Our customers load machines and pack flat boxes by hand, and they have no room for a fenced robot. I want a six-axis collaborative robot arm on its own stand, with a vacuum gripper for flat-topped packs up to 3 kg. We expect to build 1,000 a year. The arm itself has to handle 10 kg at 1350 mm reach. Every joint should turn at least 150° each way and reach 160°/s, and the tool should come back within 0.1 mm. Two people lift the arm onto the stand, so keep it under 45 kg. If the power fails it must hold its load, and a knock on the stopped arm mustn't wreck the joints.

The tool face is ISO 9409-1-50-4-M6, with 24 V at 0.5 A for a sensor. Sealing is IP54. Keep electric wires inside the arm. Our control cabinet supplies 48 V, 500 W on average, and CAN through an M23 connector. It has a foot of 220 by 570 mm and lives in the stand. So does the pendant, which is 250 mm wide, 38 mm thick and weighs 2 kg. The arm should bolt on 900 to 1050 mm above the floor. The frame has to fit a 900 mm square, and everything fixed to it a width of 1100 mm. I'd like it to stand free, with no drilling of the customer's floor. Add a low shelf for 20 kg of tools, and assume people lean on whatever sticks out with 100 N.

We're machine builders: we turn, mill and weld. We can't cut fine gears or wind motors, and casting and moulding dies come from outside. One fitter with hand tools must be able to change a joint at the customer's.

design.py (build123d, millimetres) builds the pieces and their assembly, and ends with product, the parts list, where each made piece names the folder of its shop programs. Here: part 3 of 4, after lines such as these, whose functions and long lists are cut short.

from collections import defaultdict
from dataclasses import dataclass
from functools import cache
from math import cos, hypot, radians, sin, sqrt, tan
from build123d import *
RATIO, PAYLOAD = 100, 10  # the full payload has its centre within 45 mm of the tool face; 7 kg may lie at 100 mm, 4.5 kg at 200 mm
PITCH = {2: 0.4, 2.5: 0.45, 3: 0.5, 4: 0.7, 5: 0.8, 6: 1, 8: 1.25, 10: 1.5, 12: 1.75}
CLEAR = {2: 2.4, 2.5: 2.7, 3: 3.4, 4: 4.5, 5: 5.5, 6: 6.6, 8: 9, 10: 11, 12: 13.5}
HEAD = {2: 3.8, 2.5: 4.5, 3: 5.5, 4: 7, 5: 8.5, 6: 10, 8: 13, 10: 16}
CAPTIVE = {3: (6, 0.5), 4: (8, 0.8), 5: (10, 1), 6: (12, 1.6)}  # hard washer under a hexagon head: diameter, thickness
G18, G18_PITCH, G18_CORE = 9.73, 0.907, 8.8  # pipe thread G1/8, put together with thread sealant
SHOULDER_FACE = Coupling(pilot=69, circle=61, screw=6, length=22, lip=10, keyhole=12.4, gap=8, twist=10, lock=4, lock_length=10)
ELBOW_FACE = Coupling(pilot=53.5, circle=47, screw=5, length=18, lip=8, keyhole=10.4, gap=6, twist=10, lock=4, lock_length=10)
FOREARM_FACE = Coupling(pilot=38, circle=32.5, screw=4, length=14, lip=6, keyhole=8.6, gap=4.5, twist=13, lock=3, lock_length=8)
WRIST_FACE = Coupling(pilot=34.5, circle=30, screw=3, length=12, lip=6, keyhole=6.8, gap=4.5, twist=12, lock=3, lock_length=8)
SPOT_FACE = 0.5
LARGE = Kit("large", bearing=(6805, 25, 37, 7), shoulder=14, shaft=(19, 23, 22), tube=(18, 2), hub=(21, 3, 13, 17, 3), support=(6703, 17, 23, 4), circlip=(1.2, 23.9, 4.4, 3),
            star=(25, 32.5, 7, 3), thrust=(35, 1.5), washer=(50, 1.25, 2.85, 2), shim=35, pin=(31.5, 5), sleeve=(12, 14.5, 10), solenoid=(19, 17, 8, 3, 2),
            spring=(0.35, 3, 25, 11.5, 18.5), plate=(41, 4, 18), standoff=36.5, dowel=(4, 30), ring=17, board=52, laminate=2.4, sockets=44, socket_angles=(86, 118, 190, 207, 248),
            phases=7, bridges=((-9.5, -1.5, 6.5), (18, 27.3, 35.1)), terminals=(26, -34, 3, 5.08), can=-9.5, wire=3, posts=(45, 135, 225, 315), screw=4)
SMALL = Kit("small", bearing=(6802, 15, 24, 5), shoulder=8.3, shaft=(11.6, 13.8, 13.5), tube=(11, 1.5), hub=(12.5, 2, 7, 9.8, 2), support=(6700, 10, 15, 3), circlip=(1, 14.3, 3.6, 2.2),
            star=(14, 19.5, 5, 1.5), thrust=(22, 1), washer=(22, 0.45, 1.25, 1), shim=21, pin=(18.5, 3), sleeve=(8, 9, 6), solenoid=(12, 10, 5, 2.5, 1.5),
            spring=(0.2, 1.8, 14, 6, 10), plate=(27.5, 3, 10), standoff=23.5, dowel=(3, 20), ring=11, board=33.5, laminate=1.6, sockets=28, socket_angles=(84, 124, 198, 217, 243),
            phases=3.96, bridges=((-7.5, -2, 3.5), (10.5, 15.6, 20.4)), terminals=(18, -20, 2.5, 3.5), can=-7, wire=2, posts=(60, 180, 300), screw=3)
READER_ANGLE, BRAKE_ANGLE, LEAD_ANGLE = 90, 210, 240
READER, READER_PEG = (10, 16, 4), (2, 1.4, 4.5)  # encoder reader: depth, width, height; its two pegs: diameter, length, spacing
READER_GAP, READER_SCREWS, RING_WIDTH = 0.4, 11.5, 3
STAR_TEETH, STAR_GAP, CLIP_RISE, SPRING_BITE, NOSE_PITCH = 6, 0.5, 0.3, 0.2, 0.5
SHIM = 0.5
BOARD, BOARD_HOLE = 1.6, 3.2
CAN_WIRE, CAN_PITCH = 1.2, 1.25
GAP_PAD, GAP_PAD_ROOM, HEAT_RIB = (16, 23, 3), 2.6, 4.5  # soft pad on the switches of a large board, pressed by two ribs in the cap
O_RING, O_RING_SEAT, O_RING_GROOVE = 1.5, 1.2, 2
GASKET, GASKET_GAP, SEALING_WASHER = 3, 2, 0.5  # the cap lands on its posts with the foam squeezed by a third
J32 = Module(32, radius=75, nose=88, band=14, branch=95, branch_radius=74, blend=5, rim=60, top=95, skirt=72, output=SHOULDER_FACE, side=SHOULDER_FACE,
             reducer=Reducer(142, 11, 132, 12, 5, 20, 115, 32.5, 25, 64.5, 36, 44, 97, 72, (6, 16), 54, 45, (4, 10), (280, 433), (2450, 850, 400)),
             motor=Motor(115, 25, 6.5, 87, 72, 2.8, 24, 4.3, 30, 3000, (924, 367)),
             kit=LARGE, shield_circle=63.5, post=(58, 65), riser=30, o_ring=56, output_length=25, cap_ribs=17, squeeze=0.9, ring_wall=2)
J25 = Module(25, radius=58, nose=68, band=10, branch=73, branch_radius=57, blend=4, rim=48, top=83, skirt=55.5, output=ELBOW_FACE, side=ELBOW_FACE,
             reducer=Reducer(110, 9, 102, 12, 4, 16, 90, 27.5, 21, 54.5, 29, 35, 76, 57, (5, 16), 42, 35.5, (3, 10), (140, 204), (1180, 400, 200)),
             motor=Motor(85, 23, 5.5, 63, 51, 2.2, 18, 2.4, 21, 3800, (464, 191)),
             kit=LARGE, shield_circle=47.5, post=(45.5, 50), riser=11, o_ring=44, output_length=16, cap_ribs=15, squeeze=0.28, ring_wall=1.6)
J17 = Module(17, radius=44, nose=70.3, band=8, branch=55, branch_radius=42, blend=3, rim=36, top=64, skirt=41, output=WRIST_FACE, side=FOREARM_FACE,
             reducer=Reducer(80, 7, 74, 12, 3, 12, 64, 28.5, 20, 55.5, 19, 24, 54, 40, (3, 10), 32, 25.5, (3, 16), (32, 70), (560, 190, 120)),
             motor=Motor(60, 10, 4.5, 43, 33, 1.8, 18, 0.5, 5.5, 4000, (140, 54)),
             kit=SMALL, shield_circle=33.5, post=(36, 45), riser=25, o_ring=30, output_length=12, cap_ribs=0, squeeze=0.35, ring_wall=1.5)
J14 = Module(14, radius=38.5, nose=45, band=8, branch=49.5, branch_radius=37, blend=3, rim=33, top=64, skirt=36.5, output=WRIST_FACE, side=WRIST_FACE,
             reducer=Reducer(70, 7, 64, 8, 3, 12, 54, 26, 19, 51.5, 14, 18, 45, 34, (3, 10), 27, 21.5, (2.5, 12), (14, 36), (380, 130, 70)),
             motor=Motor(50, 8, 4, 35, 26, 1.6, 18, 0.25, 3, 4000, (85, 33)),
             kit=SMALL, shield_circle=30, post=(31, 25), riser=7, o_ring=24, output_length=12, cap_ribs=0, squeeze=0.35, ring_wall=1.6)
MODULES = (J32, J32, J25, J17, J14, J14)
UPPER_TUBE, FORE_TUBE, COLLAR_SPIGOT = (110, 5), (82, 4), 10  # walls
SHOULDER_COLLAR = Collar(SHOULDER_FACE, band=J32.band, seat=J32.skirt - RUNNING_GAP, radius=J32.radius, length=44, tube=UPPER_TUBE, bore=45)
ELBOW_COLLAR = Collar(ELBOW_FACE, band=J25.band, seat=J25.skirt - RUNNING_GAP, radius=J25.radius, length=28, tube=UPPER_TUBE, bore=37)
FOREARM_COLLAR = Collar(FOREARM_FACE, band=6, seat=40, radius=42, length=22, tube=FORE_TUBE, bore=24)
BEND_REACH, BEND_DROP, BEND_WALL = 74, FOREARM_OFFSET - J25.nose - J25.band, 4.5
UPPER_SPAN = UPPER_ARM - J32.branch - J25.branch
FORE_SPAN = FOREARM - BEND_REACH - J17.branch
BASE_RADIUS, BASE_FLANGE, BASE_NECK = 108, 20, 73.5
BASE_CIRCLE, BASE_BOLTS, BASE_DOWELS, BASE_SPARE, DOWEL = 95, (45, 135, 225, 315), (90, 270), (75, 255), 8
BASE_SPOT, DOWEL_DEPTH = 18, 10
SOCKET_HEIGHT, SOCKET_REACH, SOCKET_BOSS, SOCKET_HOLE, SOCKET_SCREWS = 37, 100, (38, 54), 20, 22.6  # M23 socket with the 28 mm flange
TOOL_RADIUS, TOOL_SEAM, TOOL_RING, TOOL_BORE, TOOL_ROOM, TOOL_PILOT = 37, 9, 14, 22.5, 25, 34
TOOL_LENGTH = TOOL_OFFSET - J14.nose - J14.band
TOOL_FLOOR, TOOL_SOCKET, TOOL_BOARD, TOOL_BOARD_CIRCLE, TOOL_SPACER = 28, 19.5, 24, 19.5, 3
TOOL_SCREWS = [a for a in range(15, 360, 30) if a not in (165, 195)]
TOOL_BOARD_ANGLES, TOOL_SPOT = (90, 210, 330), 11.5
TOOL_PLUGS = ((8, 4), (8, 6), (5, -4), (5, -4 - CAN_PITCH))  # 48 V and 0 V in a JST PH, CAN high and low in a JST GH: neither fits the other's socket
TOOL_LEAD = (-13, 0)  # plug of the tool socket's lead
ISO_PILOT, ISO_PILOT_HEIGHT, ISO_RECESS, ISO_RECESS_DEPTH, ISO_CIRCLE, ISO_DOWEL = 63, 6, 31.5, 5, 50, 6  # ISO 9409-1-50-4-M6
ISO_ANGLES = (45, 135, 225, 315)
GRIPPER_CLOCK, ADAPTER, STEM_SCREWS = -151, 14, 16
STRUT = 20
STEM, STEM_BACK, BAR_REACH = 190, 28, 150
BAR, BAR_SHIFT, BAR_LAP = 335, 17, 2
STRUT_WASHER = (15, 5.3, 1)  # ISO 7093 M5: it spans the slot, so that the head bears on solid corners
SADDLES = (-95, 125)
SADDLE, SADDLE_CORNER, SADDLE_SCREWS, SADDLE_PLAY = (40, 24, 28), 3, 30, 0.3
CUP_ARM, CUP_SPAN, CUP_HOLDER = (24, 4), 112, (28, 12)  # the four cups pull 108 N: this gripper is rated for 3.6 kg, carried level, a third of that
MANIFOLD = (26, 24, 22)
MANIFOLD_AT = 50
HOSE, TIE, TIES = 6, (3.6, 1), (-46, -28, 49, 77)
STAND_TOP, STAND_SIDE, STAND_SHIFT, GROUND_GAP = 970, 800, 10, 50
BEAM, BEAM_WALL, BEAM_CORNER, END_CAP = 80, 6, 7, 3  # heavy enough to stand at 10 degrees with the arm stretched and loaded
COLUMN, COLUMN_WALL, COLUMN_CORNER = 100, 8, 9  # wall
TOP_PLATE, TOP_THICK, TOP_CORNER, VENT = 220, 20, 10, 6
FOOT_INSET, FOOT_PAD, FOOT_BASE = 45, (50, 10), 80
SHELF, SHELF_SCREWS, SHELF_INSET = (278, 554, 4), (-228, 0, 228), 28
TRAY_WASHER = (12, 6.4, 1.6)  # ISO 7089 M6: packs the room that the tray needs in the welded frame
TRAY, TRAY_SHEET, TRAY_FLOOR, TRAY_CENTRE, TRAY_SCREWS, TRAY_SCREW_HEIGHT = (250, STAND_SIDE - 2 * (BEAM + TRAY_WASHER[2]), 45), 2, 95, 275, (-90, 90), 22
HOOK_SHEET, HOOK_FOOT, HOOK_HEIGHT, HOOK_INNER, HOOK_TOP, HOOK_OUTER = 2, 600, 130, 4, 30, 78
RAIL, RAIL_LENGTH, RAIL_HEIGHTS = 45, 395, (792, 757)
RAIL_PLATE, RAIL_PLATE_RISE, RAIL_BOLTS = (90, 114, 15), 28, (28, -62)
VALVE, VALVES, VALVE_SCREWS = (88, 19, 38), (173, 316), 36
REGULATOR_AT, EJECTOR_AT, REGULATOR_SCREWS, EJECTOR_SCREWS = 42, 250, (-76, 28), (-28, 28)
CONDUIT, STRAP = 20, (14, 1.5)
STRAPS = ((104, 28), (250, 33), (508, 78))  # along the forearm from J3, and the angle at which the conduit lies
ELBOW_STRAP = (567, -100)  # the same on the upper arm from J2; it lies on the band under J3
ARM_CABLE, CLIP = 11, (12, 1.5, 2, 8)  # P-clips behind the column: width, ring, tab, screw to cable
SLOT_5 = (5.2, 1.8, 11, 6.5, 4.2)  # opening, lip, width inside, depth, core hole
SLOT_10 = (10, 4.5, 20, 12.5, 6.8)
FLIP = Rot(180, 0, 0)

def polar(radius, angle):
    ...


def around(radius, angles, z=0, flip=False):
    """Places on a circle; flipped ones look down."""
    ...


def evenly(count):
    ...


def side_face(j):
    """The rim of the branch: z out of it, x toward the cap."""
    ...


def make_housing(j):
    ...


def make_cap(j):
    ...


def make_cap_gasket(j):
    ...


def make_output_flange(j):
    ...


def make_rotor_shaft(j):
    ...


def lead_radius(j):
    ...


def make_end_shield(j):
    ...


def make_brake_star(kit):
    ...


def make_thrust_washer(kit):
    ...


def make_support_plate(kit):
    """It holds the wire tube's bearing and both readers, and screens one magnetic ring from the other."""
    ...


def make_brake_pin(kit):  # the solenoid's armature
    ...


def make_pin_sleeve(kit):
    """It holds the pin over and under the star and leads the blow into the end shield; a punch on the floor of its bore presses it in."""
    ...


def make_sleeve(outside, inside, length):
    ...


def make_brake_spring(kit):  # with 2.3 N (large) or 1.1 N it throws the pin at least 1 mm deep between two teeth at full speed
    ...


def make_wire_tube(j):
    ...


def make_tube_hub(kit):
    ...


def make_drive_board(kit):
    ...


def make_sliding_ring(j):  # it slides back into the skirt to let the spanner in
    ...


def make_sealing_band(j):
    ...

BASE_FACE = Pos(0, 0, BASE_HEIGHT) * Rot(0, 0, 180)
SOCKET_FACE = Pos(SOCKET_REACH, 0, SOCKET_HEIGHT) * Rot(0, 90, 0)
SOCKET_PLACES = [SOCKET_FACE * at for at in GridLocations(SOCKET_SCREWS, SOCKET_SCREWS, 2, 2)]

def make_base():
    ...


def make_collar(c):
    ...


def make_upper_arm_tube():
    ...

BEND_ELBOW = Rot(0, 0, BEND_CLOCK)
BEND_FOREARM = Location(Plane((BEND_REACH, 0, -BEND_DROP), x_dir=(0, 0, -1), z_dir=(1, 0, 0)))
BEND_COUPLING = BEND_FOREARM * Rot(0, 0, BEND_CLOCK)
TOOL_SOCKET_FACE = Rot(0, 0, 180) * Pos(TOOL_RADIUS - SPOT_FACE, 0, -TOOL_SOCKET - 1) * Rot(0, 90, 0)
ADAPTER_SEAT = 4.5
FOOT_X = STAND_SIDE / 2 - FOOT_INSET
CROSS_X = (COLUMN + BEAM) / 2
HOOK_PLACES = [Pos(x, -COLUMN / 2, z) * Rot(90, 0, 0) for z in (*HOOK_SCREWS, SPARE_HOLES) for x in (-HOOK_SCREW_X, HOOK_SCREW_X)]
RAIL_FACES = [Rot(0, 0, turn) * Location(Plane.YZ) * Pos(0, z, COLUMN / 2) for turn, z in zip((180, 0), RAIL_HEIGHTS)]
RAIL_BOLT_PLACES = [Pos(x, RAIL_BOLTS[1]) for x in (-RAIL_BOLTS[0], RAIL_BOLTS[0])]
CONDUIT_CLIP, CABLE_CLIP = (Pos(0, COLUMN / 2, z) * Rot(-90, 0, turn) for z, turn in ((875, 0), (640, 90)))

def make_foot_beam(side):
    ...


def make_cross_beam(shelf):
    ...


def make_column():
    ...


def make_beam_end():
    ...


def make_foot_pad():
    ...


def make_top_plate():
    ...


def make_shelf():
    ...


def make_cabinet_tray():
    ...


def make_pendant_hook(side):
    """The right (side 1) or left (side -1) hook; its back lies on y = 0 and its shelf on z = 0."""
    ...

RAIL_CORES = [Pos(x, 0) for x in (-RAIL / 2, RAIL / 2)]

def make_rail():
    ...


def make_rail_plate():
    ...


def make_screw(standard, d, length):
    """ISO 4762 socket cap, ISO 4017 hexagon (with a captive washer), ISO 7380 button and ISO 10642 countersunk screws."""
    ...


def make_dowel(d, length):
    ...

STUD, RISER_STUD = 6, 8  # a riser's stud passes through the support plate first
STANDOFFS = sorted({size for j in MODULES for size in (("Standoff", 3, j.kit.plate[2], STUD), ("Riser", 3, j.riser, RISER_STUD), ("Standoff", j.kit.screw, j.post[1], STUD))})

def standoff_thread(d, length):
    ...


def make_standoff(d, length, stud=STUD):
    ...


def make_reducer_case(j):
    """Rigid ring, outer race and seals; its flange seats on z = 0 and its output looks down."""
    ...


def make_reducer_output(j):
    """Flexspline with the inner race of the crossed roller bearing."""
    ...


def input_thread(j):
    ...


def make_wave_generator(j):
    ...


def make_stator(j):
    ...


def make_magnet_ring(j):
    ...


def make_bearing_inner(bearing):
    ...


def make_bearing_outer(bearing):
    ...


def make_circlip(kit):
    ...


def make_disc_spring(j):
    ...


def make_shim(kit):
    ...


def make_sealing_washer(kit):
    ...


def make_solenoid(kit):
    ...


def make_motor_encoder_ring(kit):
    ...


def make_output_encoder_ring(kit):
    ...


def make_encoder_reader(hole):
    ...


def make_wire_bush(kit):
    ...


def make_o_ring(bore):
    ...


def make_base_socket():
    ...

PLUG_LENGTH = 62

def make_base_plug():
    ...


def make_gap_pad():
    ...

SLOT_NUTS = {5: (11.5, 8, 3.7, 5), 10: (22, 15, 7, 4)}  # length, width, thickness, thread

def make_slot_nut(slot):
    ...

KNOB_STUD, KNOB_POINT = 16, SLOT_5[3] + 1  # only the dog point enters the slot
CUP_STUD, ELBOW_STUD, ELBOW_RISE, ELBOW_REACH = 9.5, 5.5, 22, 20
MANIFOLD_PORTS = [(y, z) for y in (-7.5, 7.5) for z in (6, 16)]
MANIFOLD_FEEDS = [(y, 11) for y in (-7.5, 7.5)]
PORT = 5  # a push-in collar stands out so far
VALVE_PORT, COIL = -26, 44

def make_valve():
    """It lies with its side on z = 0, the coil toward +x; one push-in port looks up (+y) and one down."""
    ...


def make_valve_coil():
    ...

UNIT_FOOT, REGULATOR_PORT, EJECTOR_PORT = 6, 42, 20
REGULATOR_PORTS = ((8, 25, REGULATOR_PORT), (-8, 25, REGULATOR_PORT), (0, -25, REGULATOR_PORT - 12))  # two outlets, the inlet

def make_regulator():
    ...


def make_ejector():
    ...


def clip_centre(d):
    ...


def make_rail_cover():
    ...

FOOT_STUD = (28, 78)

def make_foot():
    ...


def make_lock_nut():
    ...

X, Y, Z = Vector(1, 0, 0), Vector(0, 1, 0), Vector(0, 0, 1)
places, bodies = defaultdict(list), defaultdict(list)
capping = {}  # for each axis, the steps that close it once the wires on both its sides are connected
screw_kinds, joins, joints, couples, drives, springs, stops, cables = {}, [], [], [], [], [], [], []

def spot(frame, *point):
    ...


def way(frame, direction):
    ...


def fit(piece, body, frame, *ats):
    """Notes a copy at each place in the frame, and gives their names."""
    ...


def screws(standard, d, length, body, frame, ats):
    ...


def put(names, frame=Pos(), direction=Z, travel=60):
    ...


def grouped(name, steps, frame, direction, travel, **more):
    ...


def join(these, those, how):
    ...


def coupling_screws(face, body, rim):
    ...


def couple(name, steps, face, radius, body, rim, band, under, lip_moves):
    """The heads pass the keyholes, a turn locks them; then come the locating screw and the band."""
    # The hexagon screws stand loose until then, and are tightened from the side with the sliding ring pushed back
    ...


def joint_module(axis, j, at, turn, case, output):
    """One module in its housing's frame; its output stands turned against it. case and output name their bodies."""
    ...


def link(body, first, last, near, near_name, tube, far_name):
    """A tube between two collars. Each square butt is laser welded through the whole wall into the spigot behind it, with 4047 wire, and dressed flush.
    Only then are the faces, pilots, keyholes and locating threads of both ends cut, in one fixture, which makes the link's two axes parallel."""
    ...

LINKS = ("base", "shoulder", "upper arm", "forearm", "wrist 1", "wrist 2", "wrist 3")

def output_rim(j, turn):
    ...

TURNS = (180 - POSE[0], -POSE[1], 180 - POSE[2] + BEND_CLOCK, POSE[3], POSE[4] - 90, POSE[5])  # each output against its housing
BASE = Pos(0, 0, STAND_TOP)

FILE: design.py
H1 = BASE * BASE_FACE * output_rim(J32, TURNS[0]).inverse()
H2 = H1 * side_face(J32) * output_rim(J32, TURNS[1]).inverse()
H3 = H2 * side_face(J32) * Pos(0, 0, UPPER_SPAN) * FLIP * side_face(J25).inverse()
BEND = H3 * output_rim(J25, TURNS[2]) * BEND_ELBOW.inverse()
H4 = BEND * BEND_FOREARM * Pos(0, 0, FORE_SPAN) * FLIP * side_face(J17).inverse()
H5 = H4 * output_rim(J17, TURNS[3]) * side_face(J14).inverse()
H6 = H5 * output_rim(J14, TURNS[4]) * side_face(J14).inverse()
HOUSINGS = (H1, H2, H3, H4, H5, H6)
TOOL = H6 * output_rim(J14, TURNS[5])
TOOL_FACE = TOOL * Pos(0, 0, -TOOL_LENGTH)
GRIPPER = TOOL_FACE * Rot(0, 0, GRIPPER_CLOCK) * Pos(0, 0, -ADAPTER - STRUT / 2)
CROSS_BAR = GRIPPER * Pos(BAR_REACH, 0, BAR_LAP - STRUT)
CUP_PLACES = [Pos(x, y, -STRUT / 2) for y in SADDLES for x in (-CUP_SPAN / 2, CUP_SPAN / 2)]
ELBOW_PLACES = [at * Pos(0, 0, CUP_HOLDER[1]) * Rot(0, 0, swivel) for at, swivel in zip(CUP_PLACES, (45, 135, -45, -135))]
MANIFOLD_SEAT = GRIPPER * Pos(MANIFOLD_AT, -STRUT / 2, 0) * Rot(90, 0, 0)
UPPER = H2 * side_face(J32) * Pos(0, 0, -J32.branch)  # z along the upper arm from J2
FORE = BEND * BEND_FOREARM * Pos(0, 0, -BEND_REACH)  # z along the forearm from J3
VALVE_RAIL = Pos(-COLUMN / 2 - RAIL_PLATE[2], 0, RAIL_HEIGHTS[0])
VALVE_SEATS = [VALVE_RAIL * Pos(-x, -RAIL, 0) * Rot(90, 0, 0) for x in VALVES]
REGULATOR_SEAT = VALVE_RAIL * Pos(-REGULATOR_AT, -RAIL / 2, RAIL / 2)
LOOSE_PLUG, VALVE_PLUG, AIR_COUPLER = (Pos(TRAY_CENTRE, y, z) * Rot(0, -90, 0) for y, z in ((200, 14), (250, 10), (130, 8)))  # on the floor
EJECTOR_SEAT = VALVE_RAIL * Pos(-EJECTOR_AT, RAIL / 2, RAIL / 2)

def stand():
    frame, middle, reach = Pos(), GROUND_GAP + BEAM / 2, (STAND_SIDE - BEAM) / 2
    column = fit("Column", "base", frame)
    crosses = fit("Left cross beam", "base", Pos(-CROSS_X, 0, middle)) + fit("Right cross beam", "base", Pos(CROSS_X, 0, middle))
    top = fit("Top plate", "base", Pos(0, 0, STAND_TOP - TOP_THICK))
    steps, later = [{"put": column}, put(top), put(crosses[:1], frame, -X), put(crosses[1:], frame, X)], []
    join(column, crosses + top, "weld")  # MAG fillets, here and below
    for name, side in (("Front beam", -1), ("Rear beam", 1)):
        at = Pos(STAND_SHIFT, side * reach, middle)
        beam = fit(name, "base", at)
        ends = fit("Beam end", "base", at, *[Pos(s * (STAND_SIDE / 2 - END_CAP), 0, 0) * Rot(0, 90 * s, 0) for s in (-1, 1)])
        under = lambda z: [Pos(x, 0, z - middle) for x in (-FOOT_X, FOOT_X)]
        pads = fit("Foot pad", "base", at, *under(GROUND_GAP - FOOT_PAD[1]))
        steps += [put(beam, frame, Y * side), put(ends[:1], frame, -X), put(ends[1:], frame, X), put(pads, frame, -Z, 30)]
        join(beam, crosses + ends + pads, "weld")
        for foot, nut in zip(fit("Levelling foot", "base", at, *under(0)), fit("Lock nut", "base", at, *under(GROUND_GAP - FOOT_PAD[1] - 6))):
            later += grouped(foot.lower(), [{"put": [foot]}, put([nut])], frame, -Z, 50)
    steps += later

    shelf = Pos(-COLUMN / 2 - 1, 0, GROUND_GAP + BEAM)
    steps += [put(fit("Shelf", "base", shelf)), put(screws(7380, 6, 10, "base", shelf, [Pos(1 - SHELF_INSET, y, SHELF[2]) for y in SHELF_SCREWS]))]
    tray = Pos(TRAY_CENTRE, 0, TRAY_FLOOR)
    steps.append(put(fit("Cabinet tray", "base", tray)))
    for side in (-1, 1):
        heads = [Pos(x, side * (TRAY[1] / 2 - TRAY_SHEET), TRAY_SCREW_HEIGHT) * Rot(90 * side, 0, 0) for x in TRAY_SCREWS]
        steps += [put(fit("Tray washer", "base", tray, *[at * Pos(0, 0, -TRAY_SHEET - TRAY_WASHER[2]) for at in heads])),
                  put(screws(7380, 6, 10, "base", tray, heads), frame, Y * -side, 30)]
    hooks = Pos(0, -COLUMN / 2, HOOK_FOOT)
    steps += [put(fit("Left pendant hook", "base", hooks) + fit("Right pendant hook", "base", hooks), frame, -Y),
              put(screws(7380, 5, 10, "base", frame, [at * Pos(0, 0, HOOK_SHEET) for at in HOOK_PLACES[:4]]), frame, -Y, 30)]
    for k, face in enumerate(RAIL_FACES):
        rail = [{"put": fit("Rail", "base", face, Pos(0, 0, RAIL_PLATE[2]))}, put(fit("Rail plate", "base", face), face, -Z),
                put(screws(10642, 8, 30, "base", face, [at * Pos(0, 0, 0.2) * FLIP for at in RAIL_CORES]), face, -Z)]
        steps += [*grouped(f"rail {k + 1}", rail, face, Z, 40), put(screws(4762, 8, 25, "base", face, [at * Pos(0, 0, RAIL_PLATE[2]) for at in RAIL_BOLT_PLACES]), face, Z, 40)]

    def on_rail(piece, seat, holes, thick, length):
        """Two slot nuts slide in from the rail's free end, and the unit is screwed to them."""
        nuts = [put(fit("Slot nut M4", "base", seat, Pos(x, 0, -SLOT_10[1])), frame, -X, RAIL_LENGTH + 20) for x in sorted(holes, reverse=True)]
        unit = fit(piece, "base", seat) + (fit("Valve coil", "base", seat) if piece == "Solenoid valve" else [])
        return [*nuts, put(unit, seat, Z, 20), put(screws(4762, 4, length, "base", seat, [Pos(x, 0, thick) for x in holes]), seat, Z, length + 2)]

    steps += on_rail("Filter regulator", REGULATOR_SEAT, REGULATOR_SCREWS, UNIT_FOOT, 16) + on_rail("Vacuum ejector", EJECTOR_SEAT, EJECTOR_SCREWS, UNIT_FOOT, 16)
    for seat in VALVE_SEATS:
        steps += on_rail("Solenoid valve", seat, (8 - VALVE_SCREWS / 2, 8 + VALVE_SCREWS / 2), VALVE[1], 30)
    cover = fit("Rail end cover", "base", RAIL_FACES[0], Pos(0, 0, RAIL_PLATE[2] + RAIL_LENGTH))
    join(cover, ["Rail-1"], "press")
    dowels = fit("Dowel 8x24", "base", BASE, *around(BASE_CIRCLE, BASE_DOWELS, -DOWEL_DEPTH))
    join(dowels, top, "press")
    return [*steps, put(cover, frame, -X, 20), put(dowels)]


def arm():
    module = lambda k: joint_module(k + 1, MODULES[k], HOUSINGS[k], TURNS[k], *((LINKS[k + 1], LINKS[k]) if k < 2 else (LINKS[k], LINKS[k + 1])))
    socket = fit("Base socket", "base", BASE * SOCKET_FACE)
    plug = fit("Cable plug", "base", BASE * SOCKET_FACE)
    steps = [put(fit("Base", "base", BASE)), put(screws(4762, 10, 35, "base", BASE, around(BASE_CIRCLE, BASE_BOLTS, BASE_FLANGE - 2 * SPOT_FACE))),
             put(socket, BASE, X), put(screws(4762, 3, 10, "base", BASE, [at * Pos(0, 0, 3) for at in SOCKET_PLACES]), BASE, X), put(plug, BASE, X),
             coupling_screws(SHOULDER_FACE, "base", BASE * BASE_FACE)]
    steps += couple("J1", module(0), SHOULDER_FACE, BASE_NECK, "base", BASE * BASE_FACE, "Sealing band 32", "Sliding ring 32-1", True)
    steps += couple("J2", module(1), SHOULDER_FACE, J32.branch_radius, "shoulder", H1 * side_face(J32), "Sealing band 32", "Sliding ring 32-2", True) + capping[1]

    sunk = lambda rim, face: rim * Pos(0, 0, -face.lip)
    low, high = H2 * side_face(J32), H3 * side_face(J25)
    upper = link("upper arm", sunk(low, SHOULDER_FACE), sunk(high, ELBOW_FACE), SHOULDER_COLLAR, "Shoulder collar", "Upper arm tube", "Elbow collar")
    steps += couple("upper link", upper, SHOULDER_FACE, J32.branch_radius, "upper arm", low, "Sealing band 32", "Shoulder collar-1", True)
    steps += couple("J3", module(2), ELBOW_FACE, J25.branch_radius, "upper arm", high, "Sealing band 25", "Elbow collar-1", False) + capping[2]

    # Forearm, wrist and tool end are built on the bench
    near, far = BEND * BEND_COUPLING, H4 * side_face(J17)
    aside = [{"put": fit("Forearm bend", "forearm", BEND)}, coupling_screws(ELBOW_FACE, "forearm", BEND * BEND_ELBOW), coupling_screws(FOREARM_FACE, "forearm", near)]
    fore = link("forearm", sunk(near, FOREARM_FACE), sunk(far, FOREARM_FACE), FOREARM_COLLAR, "Forearm collar", "Forearm tube", "Forearm collar")
    aside += couple("fore link", fore, FOREARM_FACE, FOREARM_COLLAR.radius, "forearm", near, "Forearm band", "Forearm collar-1", True)
    aside += couple("J4", module(3), FOREARM_FACE, J17.branch_radius, "forearm", far, "Forearm band", "Forearm collar-2", False)
    aside += couple("J5", module(4), WRIST_FACE, J14.branch_radius, "wrist 1", H5 * side_face(J14), "Sealing band 17", "Sliding ring 17-1", False) + capping[4]
    aside += couple("J6", module(5), WRIST_FACE, J14.branch_radius, "wrist 2", H6 * side_face(J14), "Sealing band 14", "Sliding ring 14-1", False) + capping[5]

    hand, board = "wrist 3", TOOL_SPACER - TOOL_FLOOR
    tool = [{"put": fit("Tool body", hand, TOOL)}, put(fit("Board spacer", hand, TOOL, *around(TOOL_BOARD_CIRCLE, TOOL_BOARD_ANGLES, -TOOL_FLOOR)), TOOL),
            put(fit("Tool board", hand, TOOL, Pos(0, 0, board)), TOOL), put(screws(4762, 3, 10, hand, TOOL, around(TOOL_BOARD_CIRCLE, TOOL_BOARD_ANGLES, board + BOARD)), TOOL),
            put(fit("Tool socket", hand, TOOL * TOOL_SOCKET_FACE), TOOL, -X, 20), put(fit("Tool ring", hand, TOOL), TOOL),
            put(screws(10642, 3, 16, hand, TOOL, around(WRIST_FACE.circle, TOOL_SCREWS, -WRIST_FACE.lip - 0.2)), TOOL), coupling_screws(WRIST_FACE, hand, TOOL)]
    aside += couple("tool end", tool, WRIST_FACE, TOOL_RADIUS, hand, TOOL, "Sealing band 14", "Sliding ring 14-2", False) + capping[6]
    return steps + couple("forearm and wrist", aside, ELBOW_FACE, J25.branch_radius, "forearm", BEND * BEND_ELBOW, "Sealing band 25", "Sliding ring 25-1", False) + capping[3]


def gripper():
    hand, half, lip, head = "wrist 3", STRUT / 2, SLOT_5[1], -STRUT / 2 - STRUT_WASHER[2]
    adapter = fit("Gripper adapter", hand, TOOL_FACE)
    dowel = fit("Dowel 6x12", hand, TOOL_FACE, Pos(ISO_CIRCLE / 2, 0, -6))
    join(dowel, adapter, "press")
    steps = [*grouped("adapter", [{"put": adapter}, put(dowel, TOOL)], TOOL, -Z, 20),
             put(screws(4762, 6, 12, hand, TOOL_FACE, around(ISO_CIRCLE / 2, ISO_ANGLES, -ADAPTER_SEAT, flip=True)), TOOL, -Z, 25)]
    frame = [{"put": fit("Gripper stem", hand, GRIPPER)},
             put(fit("Slot nut M5", hand, GRIPPER, Pos(BAR_REACH, 0, lip - half) * FLIP) + fit("Slot nut M5", hand, MANIFOLD_SEAT, Pos(0, 0, -lip)), GRIPPER, X, STEM),
             put(fit("Gripper bar", hand, CROSS_BAR, Rot(0, 0, 90)), GRIPPER, -Z), put(fit("Strut washer", hand, CROSS_BAR, Pos(0, 0, head)), GRIPPER, -Z),
             put(screws(4762, 5, 25, hand, CROSS_BAR, [Pos(0, 0, head) * FLIP]), GRIPPER, -Z),
             put(fit("Vacuum manifold", hand, MANIFOLD_SEAT), MANIFOLD_SEAT), put(screws(4762, 5, 25, hand, MANIFOLD_SEAT, [Pos(0, 0, MANIFOLD[2] - 2.5)]), MANIFOLD_SEAT)]
    saddles = [Pos(0, y, -half) for y in SADDLES]
    under = Pos(0, 0, -CUP_ARM[1])
    frame += [put(fit("Saddle", hand, CROSS_BAR, *saddles), GRIPPER), put(fit("Cup arm", hand, CROSS_BAR, *[at * under for at in saddles]), GRIPPER, -Z),
              put(screws(4762, 4, 12, hand, CROSS_BAR, [at * under * p for at in saddles for p in around(SADDLE_SCREWS / 2, (0, 180), flip=True)]), GRIPPER, -Z),
              put(fit("Star knob", hand, CROSS_BAR, *[Pos(0, y, half - SLOT_5[3] + KNOB_STUD) for y in SADDLES]), GRIPPER),  # its point bears on the slot's floor
              put(fit("Cup holder", hand, CROSS_BAR, *CUP_PLACES), GRIPPER)]
    frame += [put(fit("Cup fitting", hand, CROSS_BAR, at * under) + fit("Suction cup", hand, CROSS_BAR, at * under), GRIPPER, -Z) for at in CUP_PLACES]
    frame.append(put(fit("Push-in elbow", hand, CROSS_BAR, *ELBOW_PLACES), GRIPPER))
    return [*steps, *grouped("gripper", frame, GRIPPER, -Z, 10), put(fit("Strut washer", hand, GRIPPER, *around(STEM_SCREWS, (0, 180), head)), GRIPPER, -Z, 10),
            put(screws(4762, 5, 30, hand, GRIPPER, around(STEM_SCREWS, (0, 180), head, flip=True)), GRIPPER, -Z, 35)]


def dressing():
    straps = fit("Conduit strap", "forearm", FORE, *[Pos(0, 0, z) * Rot(0, 0, angle) for z, angle in STRAPS])
    ties = fit("Cable tie", "wrist 3", CROSS_BAR, *[Pos(0, y, 0) for y in TIES])
    elbow = fit("Elbow strap", "upper arm", UPPER, Pos(0, 0, ELBOW_STRAP[0]) * Rot(0, 0, ELBOW_STRAP[1]))
    join(straps, ["Forearm tube-1"], "tie")  # straps close by hook and loop, ties by their ratchets
    join(elbow, ["Sealing band 25-1"], "tie")
    join(ties, ["Gripper bar-1"], "tie")
    return [{"put": straps + elbow + ties, "in_place": "tied"}, put(fit("Conduit clip", "base", CONDUIT_CLIP) + fit("Cable clip", "base", CABLE_CLIP), Pos(), Y),
            put(screws(7380, 5, 10, "base", Pos(), [at * Pos(0, 0, CLIP[2]) for at in (CONDUIT_CLIP, CABLE_CLIP)]), Pos(), Y, 30),
            put(fit("Cable plug", "base", LOOSE_PLUG) + fit("Valve plug", "base", VALVE_PLUG) + fit("Air coupler", "base", AIR_COUPLER), Pos(), X)]


# ================================================================ cables and tubes
def run(body, frame, *points):
    """Points of a cable in a frame, each a place and the way that the cable runs there."""
    return [[body, spot(frame, *at), way(frame, Vector(direction))] for at, direction in points]


def back(points):
    return [[body, at, [-v for v in direction]] for body, at, direction in points[::-1]]


def cable(d, finish, points):
    cables.append({"d": d, "finish": finish, "through": points})


def clipped(clip, d):
    return run("base", clip, *[((x, *clip_centre(d)), X) for x in (-CLIP[0] / 2, CLIP[0] / 2)])


def terminal_y(kit, wire, fused=False):
    """48 V, 0 V, CAN high and CAN low lie in a row across the board; the terminal at the tube has a third pole behind a fuse."""
    _, _, y, pitch = kit.terminals
    return (y - pitch if fused else y + pitch, y, kit.can + CAN_PITCH / 2, kit.can - CAN_PITCH / 2)[wire]


def arch(kit, span):
    """Height of a wire's bow over the board."""
    return min(span / 2, 4 * kit.wire + 1)


def through_tube(k, wire):
    """From the board down the wire tube to the bush in the flange. J3 and J6 feed thinner wires, from their fused poles."""
    j, (case, output) = MODULES[k], (LINKS[k + 1], LINKS[k]) if k < 2 else (LINKS[k], LINKS[k + 1])
    x, y, top = j.kit.terminals[1], terminal_y(j.kit, wire, k in (2, 5)), j.board_top
    u, v = polar(0.75 * j.kit.wire, (45, 135, 225, 315)[wire])
    return (run(case, HOUSINGS[k], ((x, y, top), Z), (((x + u) / 2, (y + v) / 2, top + arch(j.kit, hypot(u - x, v - y))), (u - x, v - y, 0)), ((u, v, top), -Z))
            + run(output, HOUSINGS[k], ((u, v, j.tube_foot + 1), -Z)))


def to_window(k, wire):
    """From the board over its edge and down through the end shield."""
    j, case = MODULES[k], LINKS[k + 1] if k < 2 else LINKS[k]
    x, y, top = j.kit.terminals[0], terminal_y(j.kit, wire), j.board_top
    v = (1.2 * j.kit.wire, 0.2 * j.kit.wire, -0.3 * j.kit.wire - 0.7, -0.3 * j.kit.wire - 2)[wire]
    bow, level = arch(j.kit, hypot(j.wire_way - x, v - y)), j.window[2] + 2
    return run(case, HOUSINGS[k], ((x, y, top), Z), (((x + j.wire_way) / 2, (y + v) / 2, top + bow), (j.wire_way - x, v - y, 0)),
               ((j.wire_way, v, top), -Z), ((j.wire_way, v, level), -Z)), v


def wiring():
    for wire, colour in enumerate(("red plastic", "black plastic", "blue plastic", "white plastic")):
        gauge = lambda kit: kit.wire if wire < 2 else CAN_WIRE
        window = [to_window(k, wire)[0] for k in range(6)]
        outward = lambda k, body: run(body, HOUSINGS[k], ((MODULES[k].wire_way + 20, to_window(k, wire)[1], MODULES[k].window[2] - 14), X))
        u, v = polar(3.5, (45, 135, 225, 315)[wire])
        cable(gauge(LARGE), colour, run("base", BASE, ((SOCKET_REACH - 12, v, SOCKET_HEIGHT + u), -X), ((22, v, SOCKET_HEIGHT + u), -X)) + back(through_tube(0, wire)))
        cable(gauge(LARGE), colour, window[0] + back(through_tube(1, wire)))
        cable(gauge(LARGE), colour, window[1] + outward(1, "upper arm") + back(window[2] + outward(2, "upper arm")))
        bend = run("forearm", BEND, ((0.3 * BEND_DROP, v, u - 0.7 * BEND_DROP), (1, 0, -1)), ((BEND_REACH, v, u - BEND_DROP), X))
        cable(gauge(SMALL), colour, through_tube(2, wire) + bend + back(window[3] + outward(3, "forearm")))
        for k in (3, 4):
            cable(gauge(SMALL), colour, through_tube(k, wire) + back(window[k + 1]))
        cable(CAN_WIRE, colour, through_tube(5, wire) + run("wrist 3", TOOL, ((*TOOL_PLUGS[wire], TOOL_SPACER - TOOL_FLOOR + BOARD), -Z)))

    cable(2.4, "grey plastic", run("wrist 3", TOOL, ((*TOOL_LEAD, TOOL_SPACER - TOOL_FLOOR + BOARD), (-1, 0, 1))) + run("wrist 3", TOOL * TOOL_SOCKET_FACE, ((0, 0, -8), Z)))

    # The arm's cable hangs in a loop past the shelf; its other plug lies where the cabinet stands
    cable(ARM_CABLE, "black rubber", run("base", BASE * SOCKET_FACE, ((0, 0, PLUG_LENGTH), Z))
          + run("base", Pos(), ((198, 2, 968), -Z), ((125, 58, 810), (-0.7, 0.1, -0.7)), ((40, 58, 735), (-0.75, 0, -0.65))) + clipped(CABLE_CLIP, ARM_CABLE)
          + run("base", Pos(), ((12, 110, 400), (0.1, 0.45, -1)), ((-10, 260, 250), (-0.3, 0.8, -0.45)), ((-90, 370, 195), (-0.7, 0.4, -0.3)),
                ((-230, 392, 158), (-1, -0.3, -0.1)), ((-299, 290, 150), -Y), ((-224, 130, 150), (0.8, -0.6, 0.1)), ((-110, 100, 270), (0.1, 0, 1)),
                ((-150, 75, 570), (-0.15, -0.2, 1)), ((-176, 0, 660), (-0.1, -1, -0.1)),
                ((-167, -70, 522), (0.2, -0.3, -1)), ((-122, -110, 383), (0.3, -0.5, -0.9)), ((-100, -200, 291), (0, -0.7, -0.7)), ((-160, -298, 140), (-0.25, -0.05, -1)),
                ((-200, -265, 22), (-0.8, 0.35, -0.45)), ((-313, -222, 6), (-0.7, 0.7, 0)), ((-356, -105, 6), Y), ((-301, 62, 6), (0.6, 0.8, 0)), ((-60, 190, 6), X))
          + run("base", LOOSE_PLUG, ((0, 0, PLUG_LENGTH), -Z)))

    for k, (j, at) in enumerate(zip(MODULES, HOUSINGS)):  # motor, thermistor, brake and encoders each end in a keyed plug of its own size under the board
        kit, case, winding = j.kit, LINKS[k + 1] if k < 2 else LINKS[k], j.stack_top + j.motor.winding
        turned = lambda angle, *points: run(case, at * Rot(0, 0, angle), *points)
        socket = lambda name, y=0: turned(kit.socket_angle[name], ((kit.sockets, y, j.board_foot), Z))
        for phase in (-1, 0, 1):
            cable(0.8 * kit.wire, "black plastic", turned(LEAD_ANGLE, ((lead_radius(j), phase * 0.85 * kit.wire, winding), Z)) + socket("motor", phase * kit.phases))
        side = 1 if kit.socket_angle["thermistor"] > LEAD_ANGLE else -1
        cable(0.8, "white plastic", turned(LEAD_ANGLE, ((lead_radius(j), side * 1.5 * kit.wire, winding), Z), ((lead_radius(j) + kit.wire, side * 1.5 * kit.wire, j.shield_top), (0.5, 0, 1)))
              + turned(kit.socket_angle["thermistor"] - side * 9, ((kit.plate[0] + 2, 0, j.plate_foot - 1), (0, side, 1))) + socket("thermistor"))
        cable(1.2, "red plastic", turned(BRAKE_ANGLE, ((kit.pin[0] + kit.solenoid[0] / 2, 0, j.shield_top + kit.sleeve[1] + 2), (1, -0.5, 1))) + socket("brake"))
        back_face = kit.ring + READER_GAP + READER[0]
        cable(1.2, "grey plastic", turned(READER_ANGLE, ((back_face, -3, j.plate_foot - 3), X), ((kit.plate[0] + 2, -3, j.plate_top), Z)) + socket("motor encoder"))
        cable(1.2, "grey plastic", turned(READER_ANGLE, ((back_face, 7, j.plate_top + 1.2), (1, 1, 0.2))) + socket("output encoder"))


def air_lines():
    hose, blue, hand = (FORE_TUBE[0] + CONDUIT) / 2, "#2f86d0 plastic", "wrist 3"
    mouth, tail = (-150, 80, 850), (-0.7, 0.12, -0.7)
    # The conduit hangs in a loop behind the column, as slack for J1 and J2. The two vacuum tubes run on through it unbroken
    cable(CONDUIT, "black plastic", run("base", Pos(), (mouth, X)) + clipped(CONDUIT_CLIP, CONDUIT)
          + run("base", Pos(), ((76, 92, 785), (0, 0.2, -1)), ((72, 100, 420), -Z), ((106, 152, 356), (0.55, 0.83, 0)), ((140, 204, 420), Z), ((92, 142, 985), Z), ((72, 150, 1085), (-0.2, 0.6, 0.6)))
          + run("upper arm", UPPER, ((50, -108, -12), (0.8, 0.1, 0.4)), ((70, -78, 130), (-0.1, 0.15, 1)), ((50, -54, 400), Z),
                ((*polar(J25.radius + 0.3 + CONDUIT / 2, ELBOW_STRAP[1]), ELBOW_STRAP[0]), (-0.4, 0, 1)))
          + run("forearm", FORE, ((-84, -72, 10), (0.6, 0, -0.8)), ((-32, -48, -54), (0.7, 0.6, -0.35)), ((30, 12, -37), (0.55, 0.55, 0.6)), ((48, 25, 22), Z), ((*polar(hose + 1.5, STRAPS[0][1]), BEND_REACH + 4), Z),
                *[((*polar(hose, angle), z + dz), Z) for z, angle in STRAPS[:2] for dz in (-8, 8)], ((*polar(hose + 3, 45), 385), (-0.12, 0.12, 1)),
                ((*polar(hose, STRAPS[2][1]), STRAPS[2][0]), (-0.45, 0.1, 1)), ((*polar(hose + 7, 115), STRAPS[2][0] + 36), (-1, -0.15, 0.65)))
          + run("wrist 1", H5, ((4, -54, 2), (-0.75, 0.2, -0.6)), ((-52, -43, -50), tail)))
    for k, (y, z) in enumerate(MANIFOLD_FEEDS):  # out of the conduit, behind wrist 3, to the manifold
        cable(HOSE, blue, run("wrist 1", H5, ((-52, -46 + HOSE * k, -50), tail))
              + run(hand, GRIPPER, ((-38 + 7 * k, -36 - 3 * k, 70), -Z), ((-22 + 7 * k, -31, -3 + 3 * k), (0.7, 0.2, -0.6)))
              + run(hand, MANIFOLD_SEAT, ((-MANIFOLD[0] / 2 - PORT - 2, y, z), X), ((-MANIFOLD[0] / 2, y, z), X)))
    for elbow, (y, z) in zip(ELBOW_PLACES, [MANIFOLD_PORTS[i] for i in (1, 3, 0, 2)]):  # over the stem and along the bar
        lane, level = HOSE / 2 if elbow.position.X > 0 else -HOSE / 2, (STRUT + HOSE) / 2 + 0.1
        if elbow.position.Y < 0:
            way_round = [((-46, -18 - lane, 33), (1, 0.55, 0.4)), ((lane - 12, 2 + lane, 38), (1, -0.2, 0)), ((lane, -18, 23), (0, -0.6, -1)), *[((lane, v - 2, level), -Y) for v in TIES[1::-1]]]
        else:
            way_round = [((-50, -16, 39 + lane), (1, 0.3, 0.5)), ((lane - 12, 18, 33 + lane), (0.6, 0.8, -0.6)), *[((lane, v, level), Y) for v in TIES[2:]]]
        cable(HOSE, blue, run(hand, MANIFOLD_SEAT, ((MANIFOLD[0] / 2, y, z), X), ((MANIFOLD[0] / 2 + PORT + 2, y, z), X)) + run(hand, CROSS_BAR, *way_round)
              + run(hand, CROSS_BAR * elbow, ((ELBOW_REACH + 2, 0, ELBOW_RISE), -X), ((ELBOW_REACH - 8, 0, ELBOW_RISE), -X)))
    for k, seat in enumerate(VALVE_SEATS):  # regulator to valve, valve to ejector, ejector to conduit
        y, port, mid = 13 * k - 6.5, VALVE[2] / 2 + 12, VALVE[1] / 2
        loop = ((((-492, -25, 697), -Z), ((-431, -30, 603), (1, 0, -0.55)), ((-318, -36, 592), (1, 0, 0.6))), (((-490, -45, 718), -Z), ((-449, -58, 672), X)))[k]
        cable(8, blue, run("base", REGULATOR_SEAT, (REGULATOR_PORTS[k], Y))
              + run("base", Pos(), ((-108 - y, 56, 820), (-0.2, 0.15, -1)), ((-128 - y, 56, 765), (-0.6, -0.15, -0.8)), ((-195, 28 - y, 752), (-1, -0.3, 0)), ((-430, -y, 756), -X), *loop)
              + run("base", seat, ((VALVE_PORT, -port, mid), Y)))
        cable(5, "#b9b9b4 plastic", run("base", seat, ((VALVE[0] / 2 + COIL, -26, mid + 1), X), ((VALVE[0] / 2 + COIL + 18, -44, mid + 5), -Y))  # the coil's twin lead
              + run("base", Pos(-6 * k, 0, 0), ((-128 - 115 * k, -20, 680), (0.1 + 0.4 * k, 0.6, -1)), ((-128, 200, 420), (0, 0.6, -1)), ((-150, 290, 205), (-0.4, 0.3, -1)), ((-243, 262, 143), (-0.5, -1, 0)))
              + run("base", Pos(0, -5 * k, 0), ((-215, 168, 139), (1, -0.3, 0)), ((-70, 180, 141), (1, 0.3, 0)), ((-5, 215, 75), (0.3, 0.3, -1)), ((70, 252, 6), X))
              + run("base", VALVE_PLUG, ((0, 2.5 - 5 * k, 50), -Z)))
        cable(8, blue, run("base", seat, ((VALVE_PORT, port, mid), Y), ((VALVE_PORT - 36, port + 32, mid), -X))
              + run("base", EJECTOR_SEAT, ((-175 - 25 * k, -38, EJECTOR_PORT + 10), Y), ((-120, y, EJECTOR_PORT), X), ((-22, y, EJECTOR_PORT), X)))
        cable(HOSE, "#7f9399 plastic", run("base", EJECTOR_SEAT, ((22, y, EJECTOR_PORT), X)) + run("base", Pos(0, HOSE * (k - 0.5), 0), (mouth, X)))
    cable(8, "#b3ab94 plastic", run("base", REGULATOR_SEAT, (REGULATOR_PORTS[2], -Y))  # shop air, 6 bar
          + run("base", Pos(), ((-160, -88, 800), (-0.5, -0.1, -1)), ((-172, -84, 644), (0.25, 0.1, -1)), ((-100, -30, 520), (0.4, 0.5, -0.8)), ((-64, 64, 390), (0.3, 0.4, -1)), ((-20, 92, 260), (0.2, 0.1, -1)),
                ((5, 110, 80), (0.2, 0.1, -1)), ((80, 130, 8), X)) + run("base", AIR_COUPLER, ((0, 0, 40), -Z)))


# ================================================================ list of pieces
ORANGE, BLACK, GREY = "#e8862f paint", "black paint", "#bfc1bf paint"
ALUMINIUM, STRUT_ALLOY, CASTING, MILD_STEEL = "aluminium 6061-T6", "aluminium 6063-T6", "aluminium A356", "mild steel S235"  # the castings are heat treated to T6


def threads(d, ats, depth, male=False, pitch=None):
    """Threads that run down from each place."""
    return [{"male": male, "d": d, "pitch": pitch or PITCH[d], "from": spot(at), "to": spot(at, 0, 0, -depth)} for at in ats]

def piece_list():
    pieces = {}

    def made(name, material, finish, **more):
        pieces[name] = {"folder": name.lower().replace(" ", "_"), "material": material, "finish": finish, **more}

    def bought(name, what, material, finish, grams, **more):
        pieces[name] = {"bought": what, "material": material, "finish": finish, "grams": grams, **more}

    for j in (J32, J25, J17, J14):
        n, g, m = j.size, j.reducer, j.motor
        made(f"Housing {n}", CASTING, ORANGE)
        made(f"Cap {n}", "aluminium A380", BLACK)
        made(f"Cap gasket {n}", "foam", "black rubber")  # closed-cell EPDM
        made(f"Output flange {n}", "aluminium 7075-T6", "black")
        made(f"Rotor shaft {n}", "steel C45", "steel")
        made(f"End shield {n}", ALUMINIUM, "aluminium")
        made(f"Wire tube {n}", "stainless steel 304", "stainless steel")
        made(f"Sliding ring {n}", "acetal (POM)", "black plastic")
        made(f"Sealing band {n}", "rubber NBR", "black rubber")
        reducer = f"strain wave reducer, high-torque hollow unit {n} with crossed roller bearing and lip seals, {RATIO} to 1, mean {g.torque[0]} N m, peak {g.torque[1]} N m"
        bought(f"Reducer rigid ring {n}", reducer, "alloy steel", "grey steel", g.grams[0])
        bought(f"Reducer flexspline {n}", reducer, "bearing steel", "bright steel", g.grams[1],
               threads=threads(g.screw, around(g.output_circle / 2, evenly(g.count), -g.out, flip=True), 2.2 * g.screw))
        bought(f"Reducer wave generator {n}", reducer, "alloy steel", "bright steel", g.grams[2],
               threads=threads(g.input_screw[0], around(g.input_circle / 2, evenly(6), j.input_end - j.seat), input_thread(j)))
        motor = f"frameless torque motor {m.outside} x {m.stack}, bore {m.bore}, {m.torque} N m, wound for 48 V, {m.amps} A, {m.rpm} rpm, with thermistor and plugs"
        bought(f"Motor stator {n}", motor, "laminated silicon steel and copper", "copper", m.grams[0])
        bought(f"Motor rotor {n}", motor, "steel ring with neodymium magnets", "nickel", m.grams[1])
        pieces[f"O-ring {n}"] = {"bought": f"ORING {j.o_ring}x{O_RING}"}
    for kit, grams in ((LARGE, (1.8, 1.85, 26, 11, 15, 2, 0.4)), (SMALL, (0.7, 0.65, 6.5, 5, 6.5, 0.7, 0.2))):
        size, (number, journal, _, _), (d, _, nose, engaged, _) = kit.name.capitalize(), kit.bearing, kit.solenoid
        made(f"{size} brake star", "steel C45", "blackened steel")
        made(f"{size} thrust washer", "steel C45", "blackened steel")
        made(f"{size} brake pin", "case-hardening steel 16MnCr5", "steel")
        made(f"{size} pin sleeve", "alloy steel 42CrMo4", "blackened steel")
        made(f"{size} brake spring", "spring steel", "steel")
        made(f"{size} support plate", MILD_STEEL, "zinc steel")
        made(f"{size} tube hub", ALUMINIUM, "aluminium")
        made(f"{size} drive board", "FR4", "green")
        pieces[f"{size} bearing inner ring"] = pieces[f"{size} bearing outer ring"] = {"bought": f"BEARING {number}"}
        pieces[f"{size} bearing O-ring"] = {"bought": f"ORING {kit.bearing[2]}x{O_RING}"}
        for ring in ("inner", "outer"):
            bought(f"{size} tube bearing {ring} ring", "thin ball bearing {}, {} x {} x {}, greased".format(*kit.support), "bearing steel", "bright steel", grams[5])
        bought(f"{size} circlip", f"shaft circlip DIN 471 {journal} x {kit.circlip[0]}", "spring steel", "blackened spring steel", grams[0], flexible=True)
        bought(f"{size} shim", f"shim ring {journal} x {kit.shim} x {SHIM}, steel, DIN 988", "steel strip, cold rolled", "steel", grams[1])
        bought(f"{size} brake solenoid", f"tubular pull solenoid {d} mm without plunger, 72 ohm, 48 V for 0.1 s, then 2 W", "steel and copper", "nickel", grams[2],
               threads=threads(nose, [Pos()], engaged, True, NOSE_PITCH))
        bought(f"{size} sealing washer", f"nylon washer {kit.screw + 0.1} x {HEAD[kit.screw]} x {SEALING_WASHER}", "PA6", "black plastic", 0.02)
        bought(f"{size} motor encoder ring", f"magnetic encoder ring {2 * kit.ring} x {kit.shaft[2]}, absolute", "steel", "dark grey steel", grams[3])
        bought(f"{size} output encoder ring", f"magnetic encoder ring {2 * kit.ring} x {kit.support[1]} with hub, absolute", "steel", "dark grey steel", grams[4])
        bought(f"{size} wire bush", "soft cable bush for tube {} x {}".format(*kit.tube), "TPE", "white plastic", grams[6])
    for j in (J32, J25):
        bought(f"Disc spring {j.size}", "disc spring DIN 2093 C, 50 x 25.4 x 1.25, 1550 N", "spring steel", "blackened spring steel", 14.3, flexible=True)
    bought("Wave spring", "wave spring washer 15 x 22 x 0.45, for 15 mm shaft, 165 N", "spring steel", "bright steel", 0.6, flexible=True)
    bought("Motor encoder reader", "magnetic encoder reader, absolute 16 bit, 5 V", "PBT", "black plastic", 2,  # commutation, and the fine position of the joint
           threads=threads(2, [Pos(0, y, READER[2]) for y in (-READER_SCREWS / 2, READER_SCREWS / 2)], READER[2]))
    bought("Output encoder reader", "magnetic encoder reader, absolute 18 bit, 5 V", "PBT", "black plastic", 2)  # it tells in which of its 100 turns the motor stands
    bought("Gap pad", "soft thermal gap pad {} x {} x {}, self-adhesive, 5 W/mK".format(*GAP_PAD), "silicone rubber", "grey rubber", 3)
    for d, length in sorted({size for j in MODULES for size in (j.kit.dowel, j.reducer.dowel)}):
        pieces[f"Dowel {d}x{length}"] = {"bought": f"ISO8734 {d}x{length}"}
    for kind, d, length, stud in STANDOFFS:
        bought(f"{kind} M{d}x{length}", f"male-female hexagon standoff M{d} x {length} + {stud}, nickel-plated brass", "brass", "nickel", round(0.0225 * d * d * length, 1),
               threads=threads(d, [Pos()], stud, True) + threads(d, [Pos(0, 0, length)], standoff_thread(d, length)))
    for name, (standard, d, length) in screw_kinds.items():
        if standard == 4017:
            bought(name, f"hexagon screw M{d}x{length}, class 8.8, with captive washer", "steel", "blackened steel", round(7.85e-3 * make_screw(standard, d, length).volume, 1),
                   threads=threads(d, [Pos()], length - CAPTIVE[d][1], True))
        else:
            pieces[name] = {"bought": f"ISO{standard} M{d}x{length}", "finish": "blackened steel" if d < 5 and standard != 10642 else "zinc steel"}

    made("Base", CASTING, BLACK)
    made("Forearm bend", CASTING, ORANGE)
    made("Forearm band", "rubber NBR", "black rubber")
    made("Tool board", "FR4", "green")
    for name in ("Shoulder collar", "Elbow collar", "Forearm collar", "Upper arm tube", "Forearm tube"):
        made(name, ALUMINIUM, ORANGE)
    for name in ("Tool ring", "Tool body"):
        made(name, ALUMINIUM, "black")
    for name in ("Gripper adapter", "Saddle", "Cup arm", "Cup holder"):
        made(name, ALUMINIUM, "aluminium")
    for name in ("Gripper stem", "Gripper bar", "Rail"):
        made(name, STRUT_ALLOY, "aluminium")
    for name in ("Column", "Left cross beam", "Right cross beam", "Front beam", "Rear beam", "Beam end", "Foot pad", "Top plate"):
        made(name, MILD_STEEL, GREY)
    for name in ("Left pendant hook", "Right pendant hook"):
        made(name, "galvanised steel DX51D", "zinc steel")
    made("Shelf", MILD_STEEL, "#77706a paint")
    made("Rail plate", MILD_STEEL, "#77706a paint")
    made("Cabinet tray", "steel DC01", BLACK)
    pieces.update({"Dowel 8x24": {"bought": "ISO2338 8x24"}, "Dowel 6x12": {"bought": "ISO2338 6x12"}, "Lock nut": {"bought": "ISO4035 M12"}, "Tray washer": {"bought": "ISO7089 M6"}})
    bought("Levelling foot", "rigid levelling foot M12 x 50, base 80 with two holes for floor anchors, 500 kg", "steel and zinc", BLACK, 480, threads=threads(12, [Pos(0, 0, FOOT_STUD[1])], FOOT_STUD[1] - FOOT_STUD[0], True))
    bought("Base socket", "circular power and signal socket M23, square flange, 60 V, 30 A", "brass", "nickel", 55, threads=threads(23, [Pos(0, 0, 18)], 14, True, 1))
    bought("Cable plug", "circular power and signal plug M23, 60 V, 30 A", "brass", "nickel", 110, threads=threads(23, [Pos(0, 0, 8) * FLIP], 10, False, 1))
    bought("Valve plug", "twin-cable plug M12, 4 pins, 24 V, 2 A", "PA6 and brass", "dark grey plastic", 25)
    bought("Air coupler", "quick coupler plug for 8 mm air hose, 10 bar", "brass", "nickel", 20)
    bought("Tool socket", "circular connector M8, 8 pins, panel, with cap, 30 V, 1.5 A", "brass", "nickel", 8, threads=threads(8, [Pos()], 8, True, 1))
    bought("Strut washer", "large or penny washer ISO7093 M5, 15 x 1, zinc steel", "mild steel", "zinc steel", 1.2)
    bought("Board spacer", "nylon spacer 6 x 3.2 x 3", "PA6", "white plastic", 0.1)
    for slot, (_, _, thick, d) in SLOT_NUTS.items():
        bought(f"Slot nut M{d}", f"T-slot nut for profile, slot {slot}, M{d}, steel", "mild steel", "zinc steel", slot**3 / 55, threads=threads(d, [Pos(0, 0, 0.16 * slot)], thick + 0.16 * slot))
    bought("Star knob", "star knob 32, M6x16 stud with long dog point 4 x 7.5", "PA6 and steel", "black plastic", 14, threads=threads(6, [Pos()], KNOB_STUD - KNOB_POINT, True))
    cup = "bellows suction cup 32 mm, 1.5 folds, silicone, G1/8 male, 27 N"
    bought("Cup fitting", cup, "brass", "nickel", 13, threads=threads(G18, [Pos(0, 0, CUP_STUD)], CUP_STUD, True, G18_PITCH))
    bought("Suction cup", cup, "silicone rubber", "#b2452c rubber", 4)
    bought("Push-in elbow", "long push-in elbow G1/8 for 6 mm vacuum tube", "brass", "nickel", 18, threads=threads(G18, [Pos()], ELBOW_STUD, True, G18_PITCH))
    bought("Vacuum manifold", "push-in manifold, two circuits of 1 to 2, 6 mm tube", "PBT", "#3f8f55 plastic", 22)
    valve = "pneumatic solenoid valve 3/2, normally open, with 8 mm push-in ports, 24 V DC 2 W"
    bought("Solenoid valve", valve, "aluminium", "#c9c5b6 paint", 150)
    bought("Valve coil", valve, "copper in PA6", "dark grey plastic", 60)
    bought("Filter regulator", "filter regulator with foot, 8 mm push-in ports, 10 bar", "aluminium", "dark grey paint", 260)
    bought("Vacuum ejector", "twin vacuum ejector with push-in ports, 8 mm for air and 6 mm for vacuum, and silencer", "aluminium", "white plastic", 90)
    bought("Conduit strap", "hook-and-loop strap 14 x 400", "fabric", "black fabric", 5, flexible=True)
    bought("Elbow strap", "hook-and-loop strap 14 x 500", "fabric", "black fabric", 6, flexible=True)
    for name, d in (("Conduit clip", CONDUIT), ("Cable clip", ARM_CABLE)):
        bought(name, f"P-clip DIN 3016 for {d} mm, 12 wide, lined", "mild steel", "zinc steel", round(0.5 * d))
    bought("Cable tie", "nylon tie 3.6 x 140, cut to length", "PA6", "black plastic", 0.5, flexible=True)
    bought("Rail end cover", "soft end cover for strut profile 45 x 90", "TPE", "black plastic", 16)
    return pieces


if __name__ == "__main__":
    order = stand() + arm() + gripper() + dressing()
    wiring()
    air_lines()

    assembly = Compound(children=[
        *[at * make_column() for at in places["Column"]],  # Column
        *[at * make_cross_beam(True) for at in places["Left cross beam"]],  # Left cross beam
        *[at * make_cross_beam(False) for at in places["Right cross beam"]],  # Right cross beam
        *[at * make_top_plate() for at in places["Top plate"]],  # Top plate
        *[at * make_foot_beam(1) for at in places["Front beam"]],  # Front beam
        *[at * make_beam_end() for at in places["Beam end"]],  # Beam end
        *[at * make_foot_pad() for at in places["Foot pad"]],  # Foot pad
        *[at * make_foot() for at in places["Levelling foot"]],  # Levelling foot
        *[at * make_lock_nut() for at in places["Lock nut"]],  # Lock nut
        *[at * make_foot_beam(-1) for at in places["Rear beam"]],  # Rear beam
        *[at * make_shelf() for at in places["Shelf"]],  # Shelf
        *[at * make_cabinet_tray() for at in places["Cabinet tray"]],  # Cabinet tray
        *[at * make_sleeve(*TRAY_WASHER) for at in places["Tray washer"]],  # Tray washer
        *[at * make_pendant_hook(-1) for at in places["Left pendant hook"]],  # Left pendant hook
        *[at * make_pendant_hook(1) for at in places["Right pendant hook"]],  # Right pendant hook
        *[at * make_rail() for at in places["Rail"]],  # Rail
        *[at * make_rail_plate() for at in places["Rail plate"]],  # Rail plate
        *[at * make_slot_nut(10) for at in places["Slot nut M4"]],  # Slot nut M4
        *[at * make_regulator() for at in places["Filter regulator"]],  # Filter regulator
        *[at * make_ejector() for at in places["Vacuum ejector"]],  # Vacuum ejector
        *[at * make_valve() for at in places["Solenoid valve"]],  # Solenoid valve
        *[at * make_valve_coil() for at in places["Valve coil"]],  # Valve coil
        *[at * make_rail_cover() for at in places["Rail end cover"]],  # Rail end cover
        *[at * make_dowel(8, 24) for at in places["Dowel 8x24"]],  # Dowel 8x24
        *[at * make_base_socket() for at in places["Base socket"]],  # Base socket
        *[at * make_base_plug() for at in places["Cable plug"]],  # Cable plug
        *[at * make_base() for at in places["Base"]],  # Base
        *[at * make_housing(J32) for at in places["Housing 32"]],  # Housing 32
        *[at * make_stator(J32) for at in places["Motor stator 32"]],  # Motor stator 32
        *[at * make_reducer_case(J32) for at in places["Reducer rigid ring 32"]],  # Reducer rigid ring 32
        *[at * make_reducer_output(J32) for at in places["Reducer flexspline 32"]],  # Reducer flexspline 32
        *[at * make_wave_generator(J32) for at in places["Reducer wave generator 32"]],  # Reducer wave generator 32
        *[at * make_rotor_shaft(J32) for at in places["Rotor shaft 32"]],  # Rotor shaft 32
        *[at * make_magnet_ring(J32) for at in places["Motor rotor 32"]],  # Motor rotor 32
        *[at * make_bearing_inner(LARGE.bearing) for at in places["Large bearing inner ring"]],  # Large bearing inner ring
        *[at * make_bearing_outer(LARGE.bearing) for at in places["Large bearing outer ring"]],  # Large bearing outer ring
        *[at * make_end_shield(J32) for at in places["End shield 32"]],  # End shield 32
        *[at * make_o_ring(LARGE.bearing[2]) for at in places["Large bearing O-ring"]],  # Large bearing O-ring
        *[at * make_circlip(LARGE) for at in places["Large circlip"]],  # Large circlip
        *[at * make_brake_star(LARGE) for at in places["Large brake star"]],  # Large brake star
        *[at * make_disc_spring(J32) for at in places["Disc spring 32"]],  # Disc spring 32
        *[at * make_shim(LARGE) for at in places["Large shim"]],  # Large shim
        *[at * make_support_plate(LARGE) for at in places["Large support plate"]],  # Large support plate
        *[at * make_solenoid(LARGE) for at in places["Large brake solenoid"]],  # Large brake solenoid
        *[at * make_brake_spring(LARGE) for at in places["Large brake spring"]],  # Large brake spring
        *[at * make_brake_pin(LARGE) for at in places["Large brake pin"]],  # Large brake pin
        *[at * make_standoff(3, 18) for at in places["Standoff M3x18"]],  # Standoff M3x18
        *[at * make_standoff(3, 30, RISER_STUD) for at in places["Riser M3x30"]],  # Riser M3x30
        *[at * make_thrust_washer(LARGE) for at in places["Large thrust washer"]],  # Large thrust washer
        *[at * make_pin_sleeve(LARGE) for at in places["Large pin sleeve"]],  # Large pin sleeve
        *[at * make_bearing_inner(LARGE.support) for at in places["Large tube bearing inner ring"]],  # Large tube bearing inner ring
        *[at * make_bearing_outer(LARGE.support) for at in places["Large tube bearing outer ring"]],  # Large tube bearing outer ring
        *[at * make_motor_encoder_ring(LARGE) for at in places["Large motor encoder ring"]],  # Large motor encoder ring
        *[at * make_output_encoder_ring(LARGE) for at in places["Large output encoder ring"]],  # Large output encoder ring
        *[at * make_output_flange(J32) for at in places["Output flange 32"]],  # Output flange 32
        *[at * make_o_ring(J32.o_ring) for at in places["O-ring 32"]],  # O-ring 32
        *[at * make_tube_hub(LARGE) for at in places["Large tube hub"]],  # Large tube hub
        *[at * make_wire_tube(J32) for at in places["Wire tube 32"]],  # Wire tube 32
        *[at * make_wire_bush(LARGE) for at in places["Large wire bush"]],  # Large wire bush
        *[at * make_encoder_reader(2) for at in places["Motor encoder reader"]],  # Motor encoder reader
        *[at * make_encoder_reader(CLEAR[2]) for at in places["Output encoder reader"]],  # Output encoder reader
        *[at * make_sliding_ring(J32) for at in places["Sliding ring 32"]],  # Sliding ring 32
        *[at * make_standoff(4, 65) for at in places["Standoff M4x65"]],  # Standoff M4x65
        *[at * make_drive_board(LARGE) for at in places["Large drive board"]],  # Large drive board
        *[at * make_gap_pad() for at in places["Gap pad"]],  # Gap pad
        *[at * make_cap_gasket(J32) for at in places["Cap gasket 32"]],  # Cap gasket 32
        *[at * make_cap(J32) for at in places["Cap 32"]],  # Cap 32
        *[at * make_sealing_washer(LARGE) for at in places["Large sealing washer"]],  # Large sealing washer
        *[at * make_sealing_band(J32) for at in places["Sealing band 32"]],  # Sealing band 32
        *[at * make_collar(SHOULDER_COLLAR) for at in places["Shoulder collar"]],  # Shoulder collar
        *[at * make_collar(ELBOW_COLLAR) for at in places["Elbow collar"]],  # Elbow collar
        *[at * make_upper_arm_tube() for at in places["Upper arm tube"]],  # Upper arm tube
        *[at * make_housing(J25) for at in places["Housing 25"]],  # Housing 25
        *[at * make_stator(J25) for at in places["Motor stator 25"]],  # Motor stator 25
        *[at * make_reducer_case(J25) for at in places["Reducer rigid ring 25"]],  # Reducer rigid ring 25
        *[at * make_reducer_output(J25) for at in places["Reducer flexspline 25"]],  # Reducer flexspline 25
        *[at * make_wave_generator(J25) for at in places["Reducer wave generator 25"]],  # Reducer wave generator 25
        *[at * make_rotor_shaft(J25) for at in places["Rotor shaft 25"]],  # Rotor shaft 25
        *[at * make_magnet_ring(J25) for at in places["Motor rotor 25"]],  # Motor rotor 25
        *[at * make_end_shield(J25) for at in places["End shield 25"]],  # End shield 25
        *[at * make_disc_spring(J25) for at in places["Disc spring 25"]],  # Disc spring 25
        *[at * make_standoff(3, 11, RISER_STUD) for at in places["Riser M3x11"]],  # Riser M3x11
        *[at * make_output_flange(J25) for at in places["Output flange 25"]],  # Output flange 25
        *[at * make_o_ring(J25.o_ring) for at in places["O-ring 25"]],  # O-ring 25
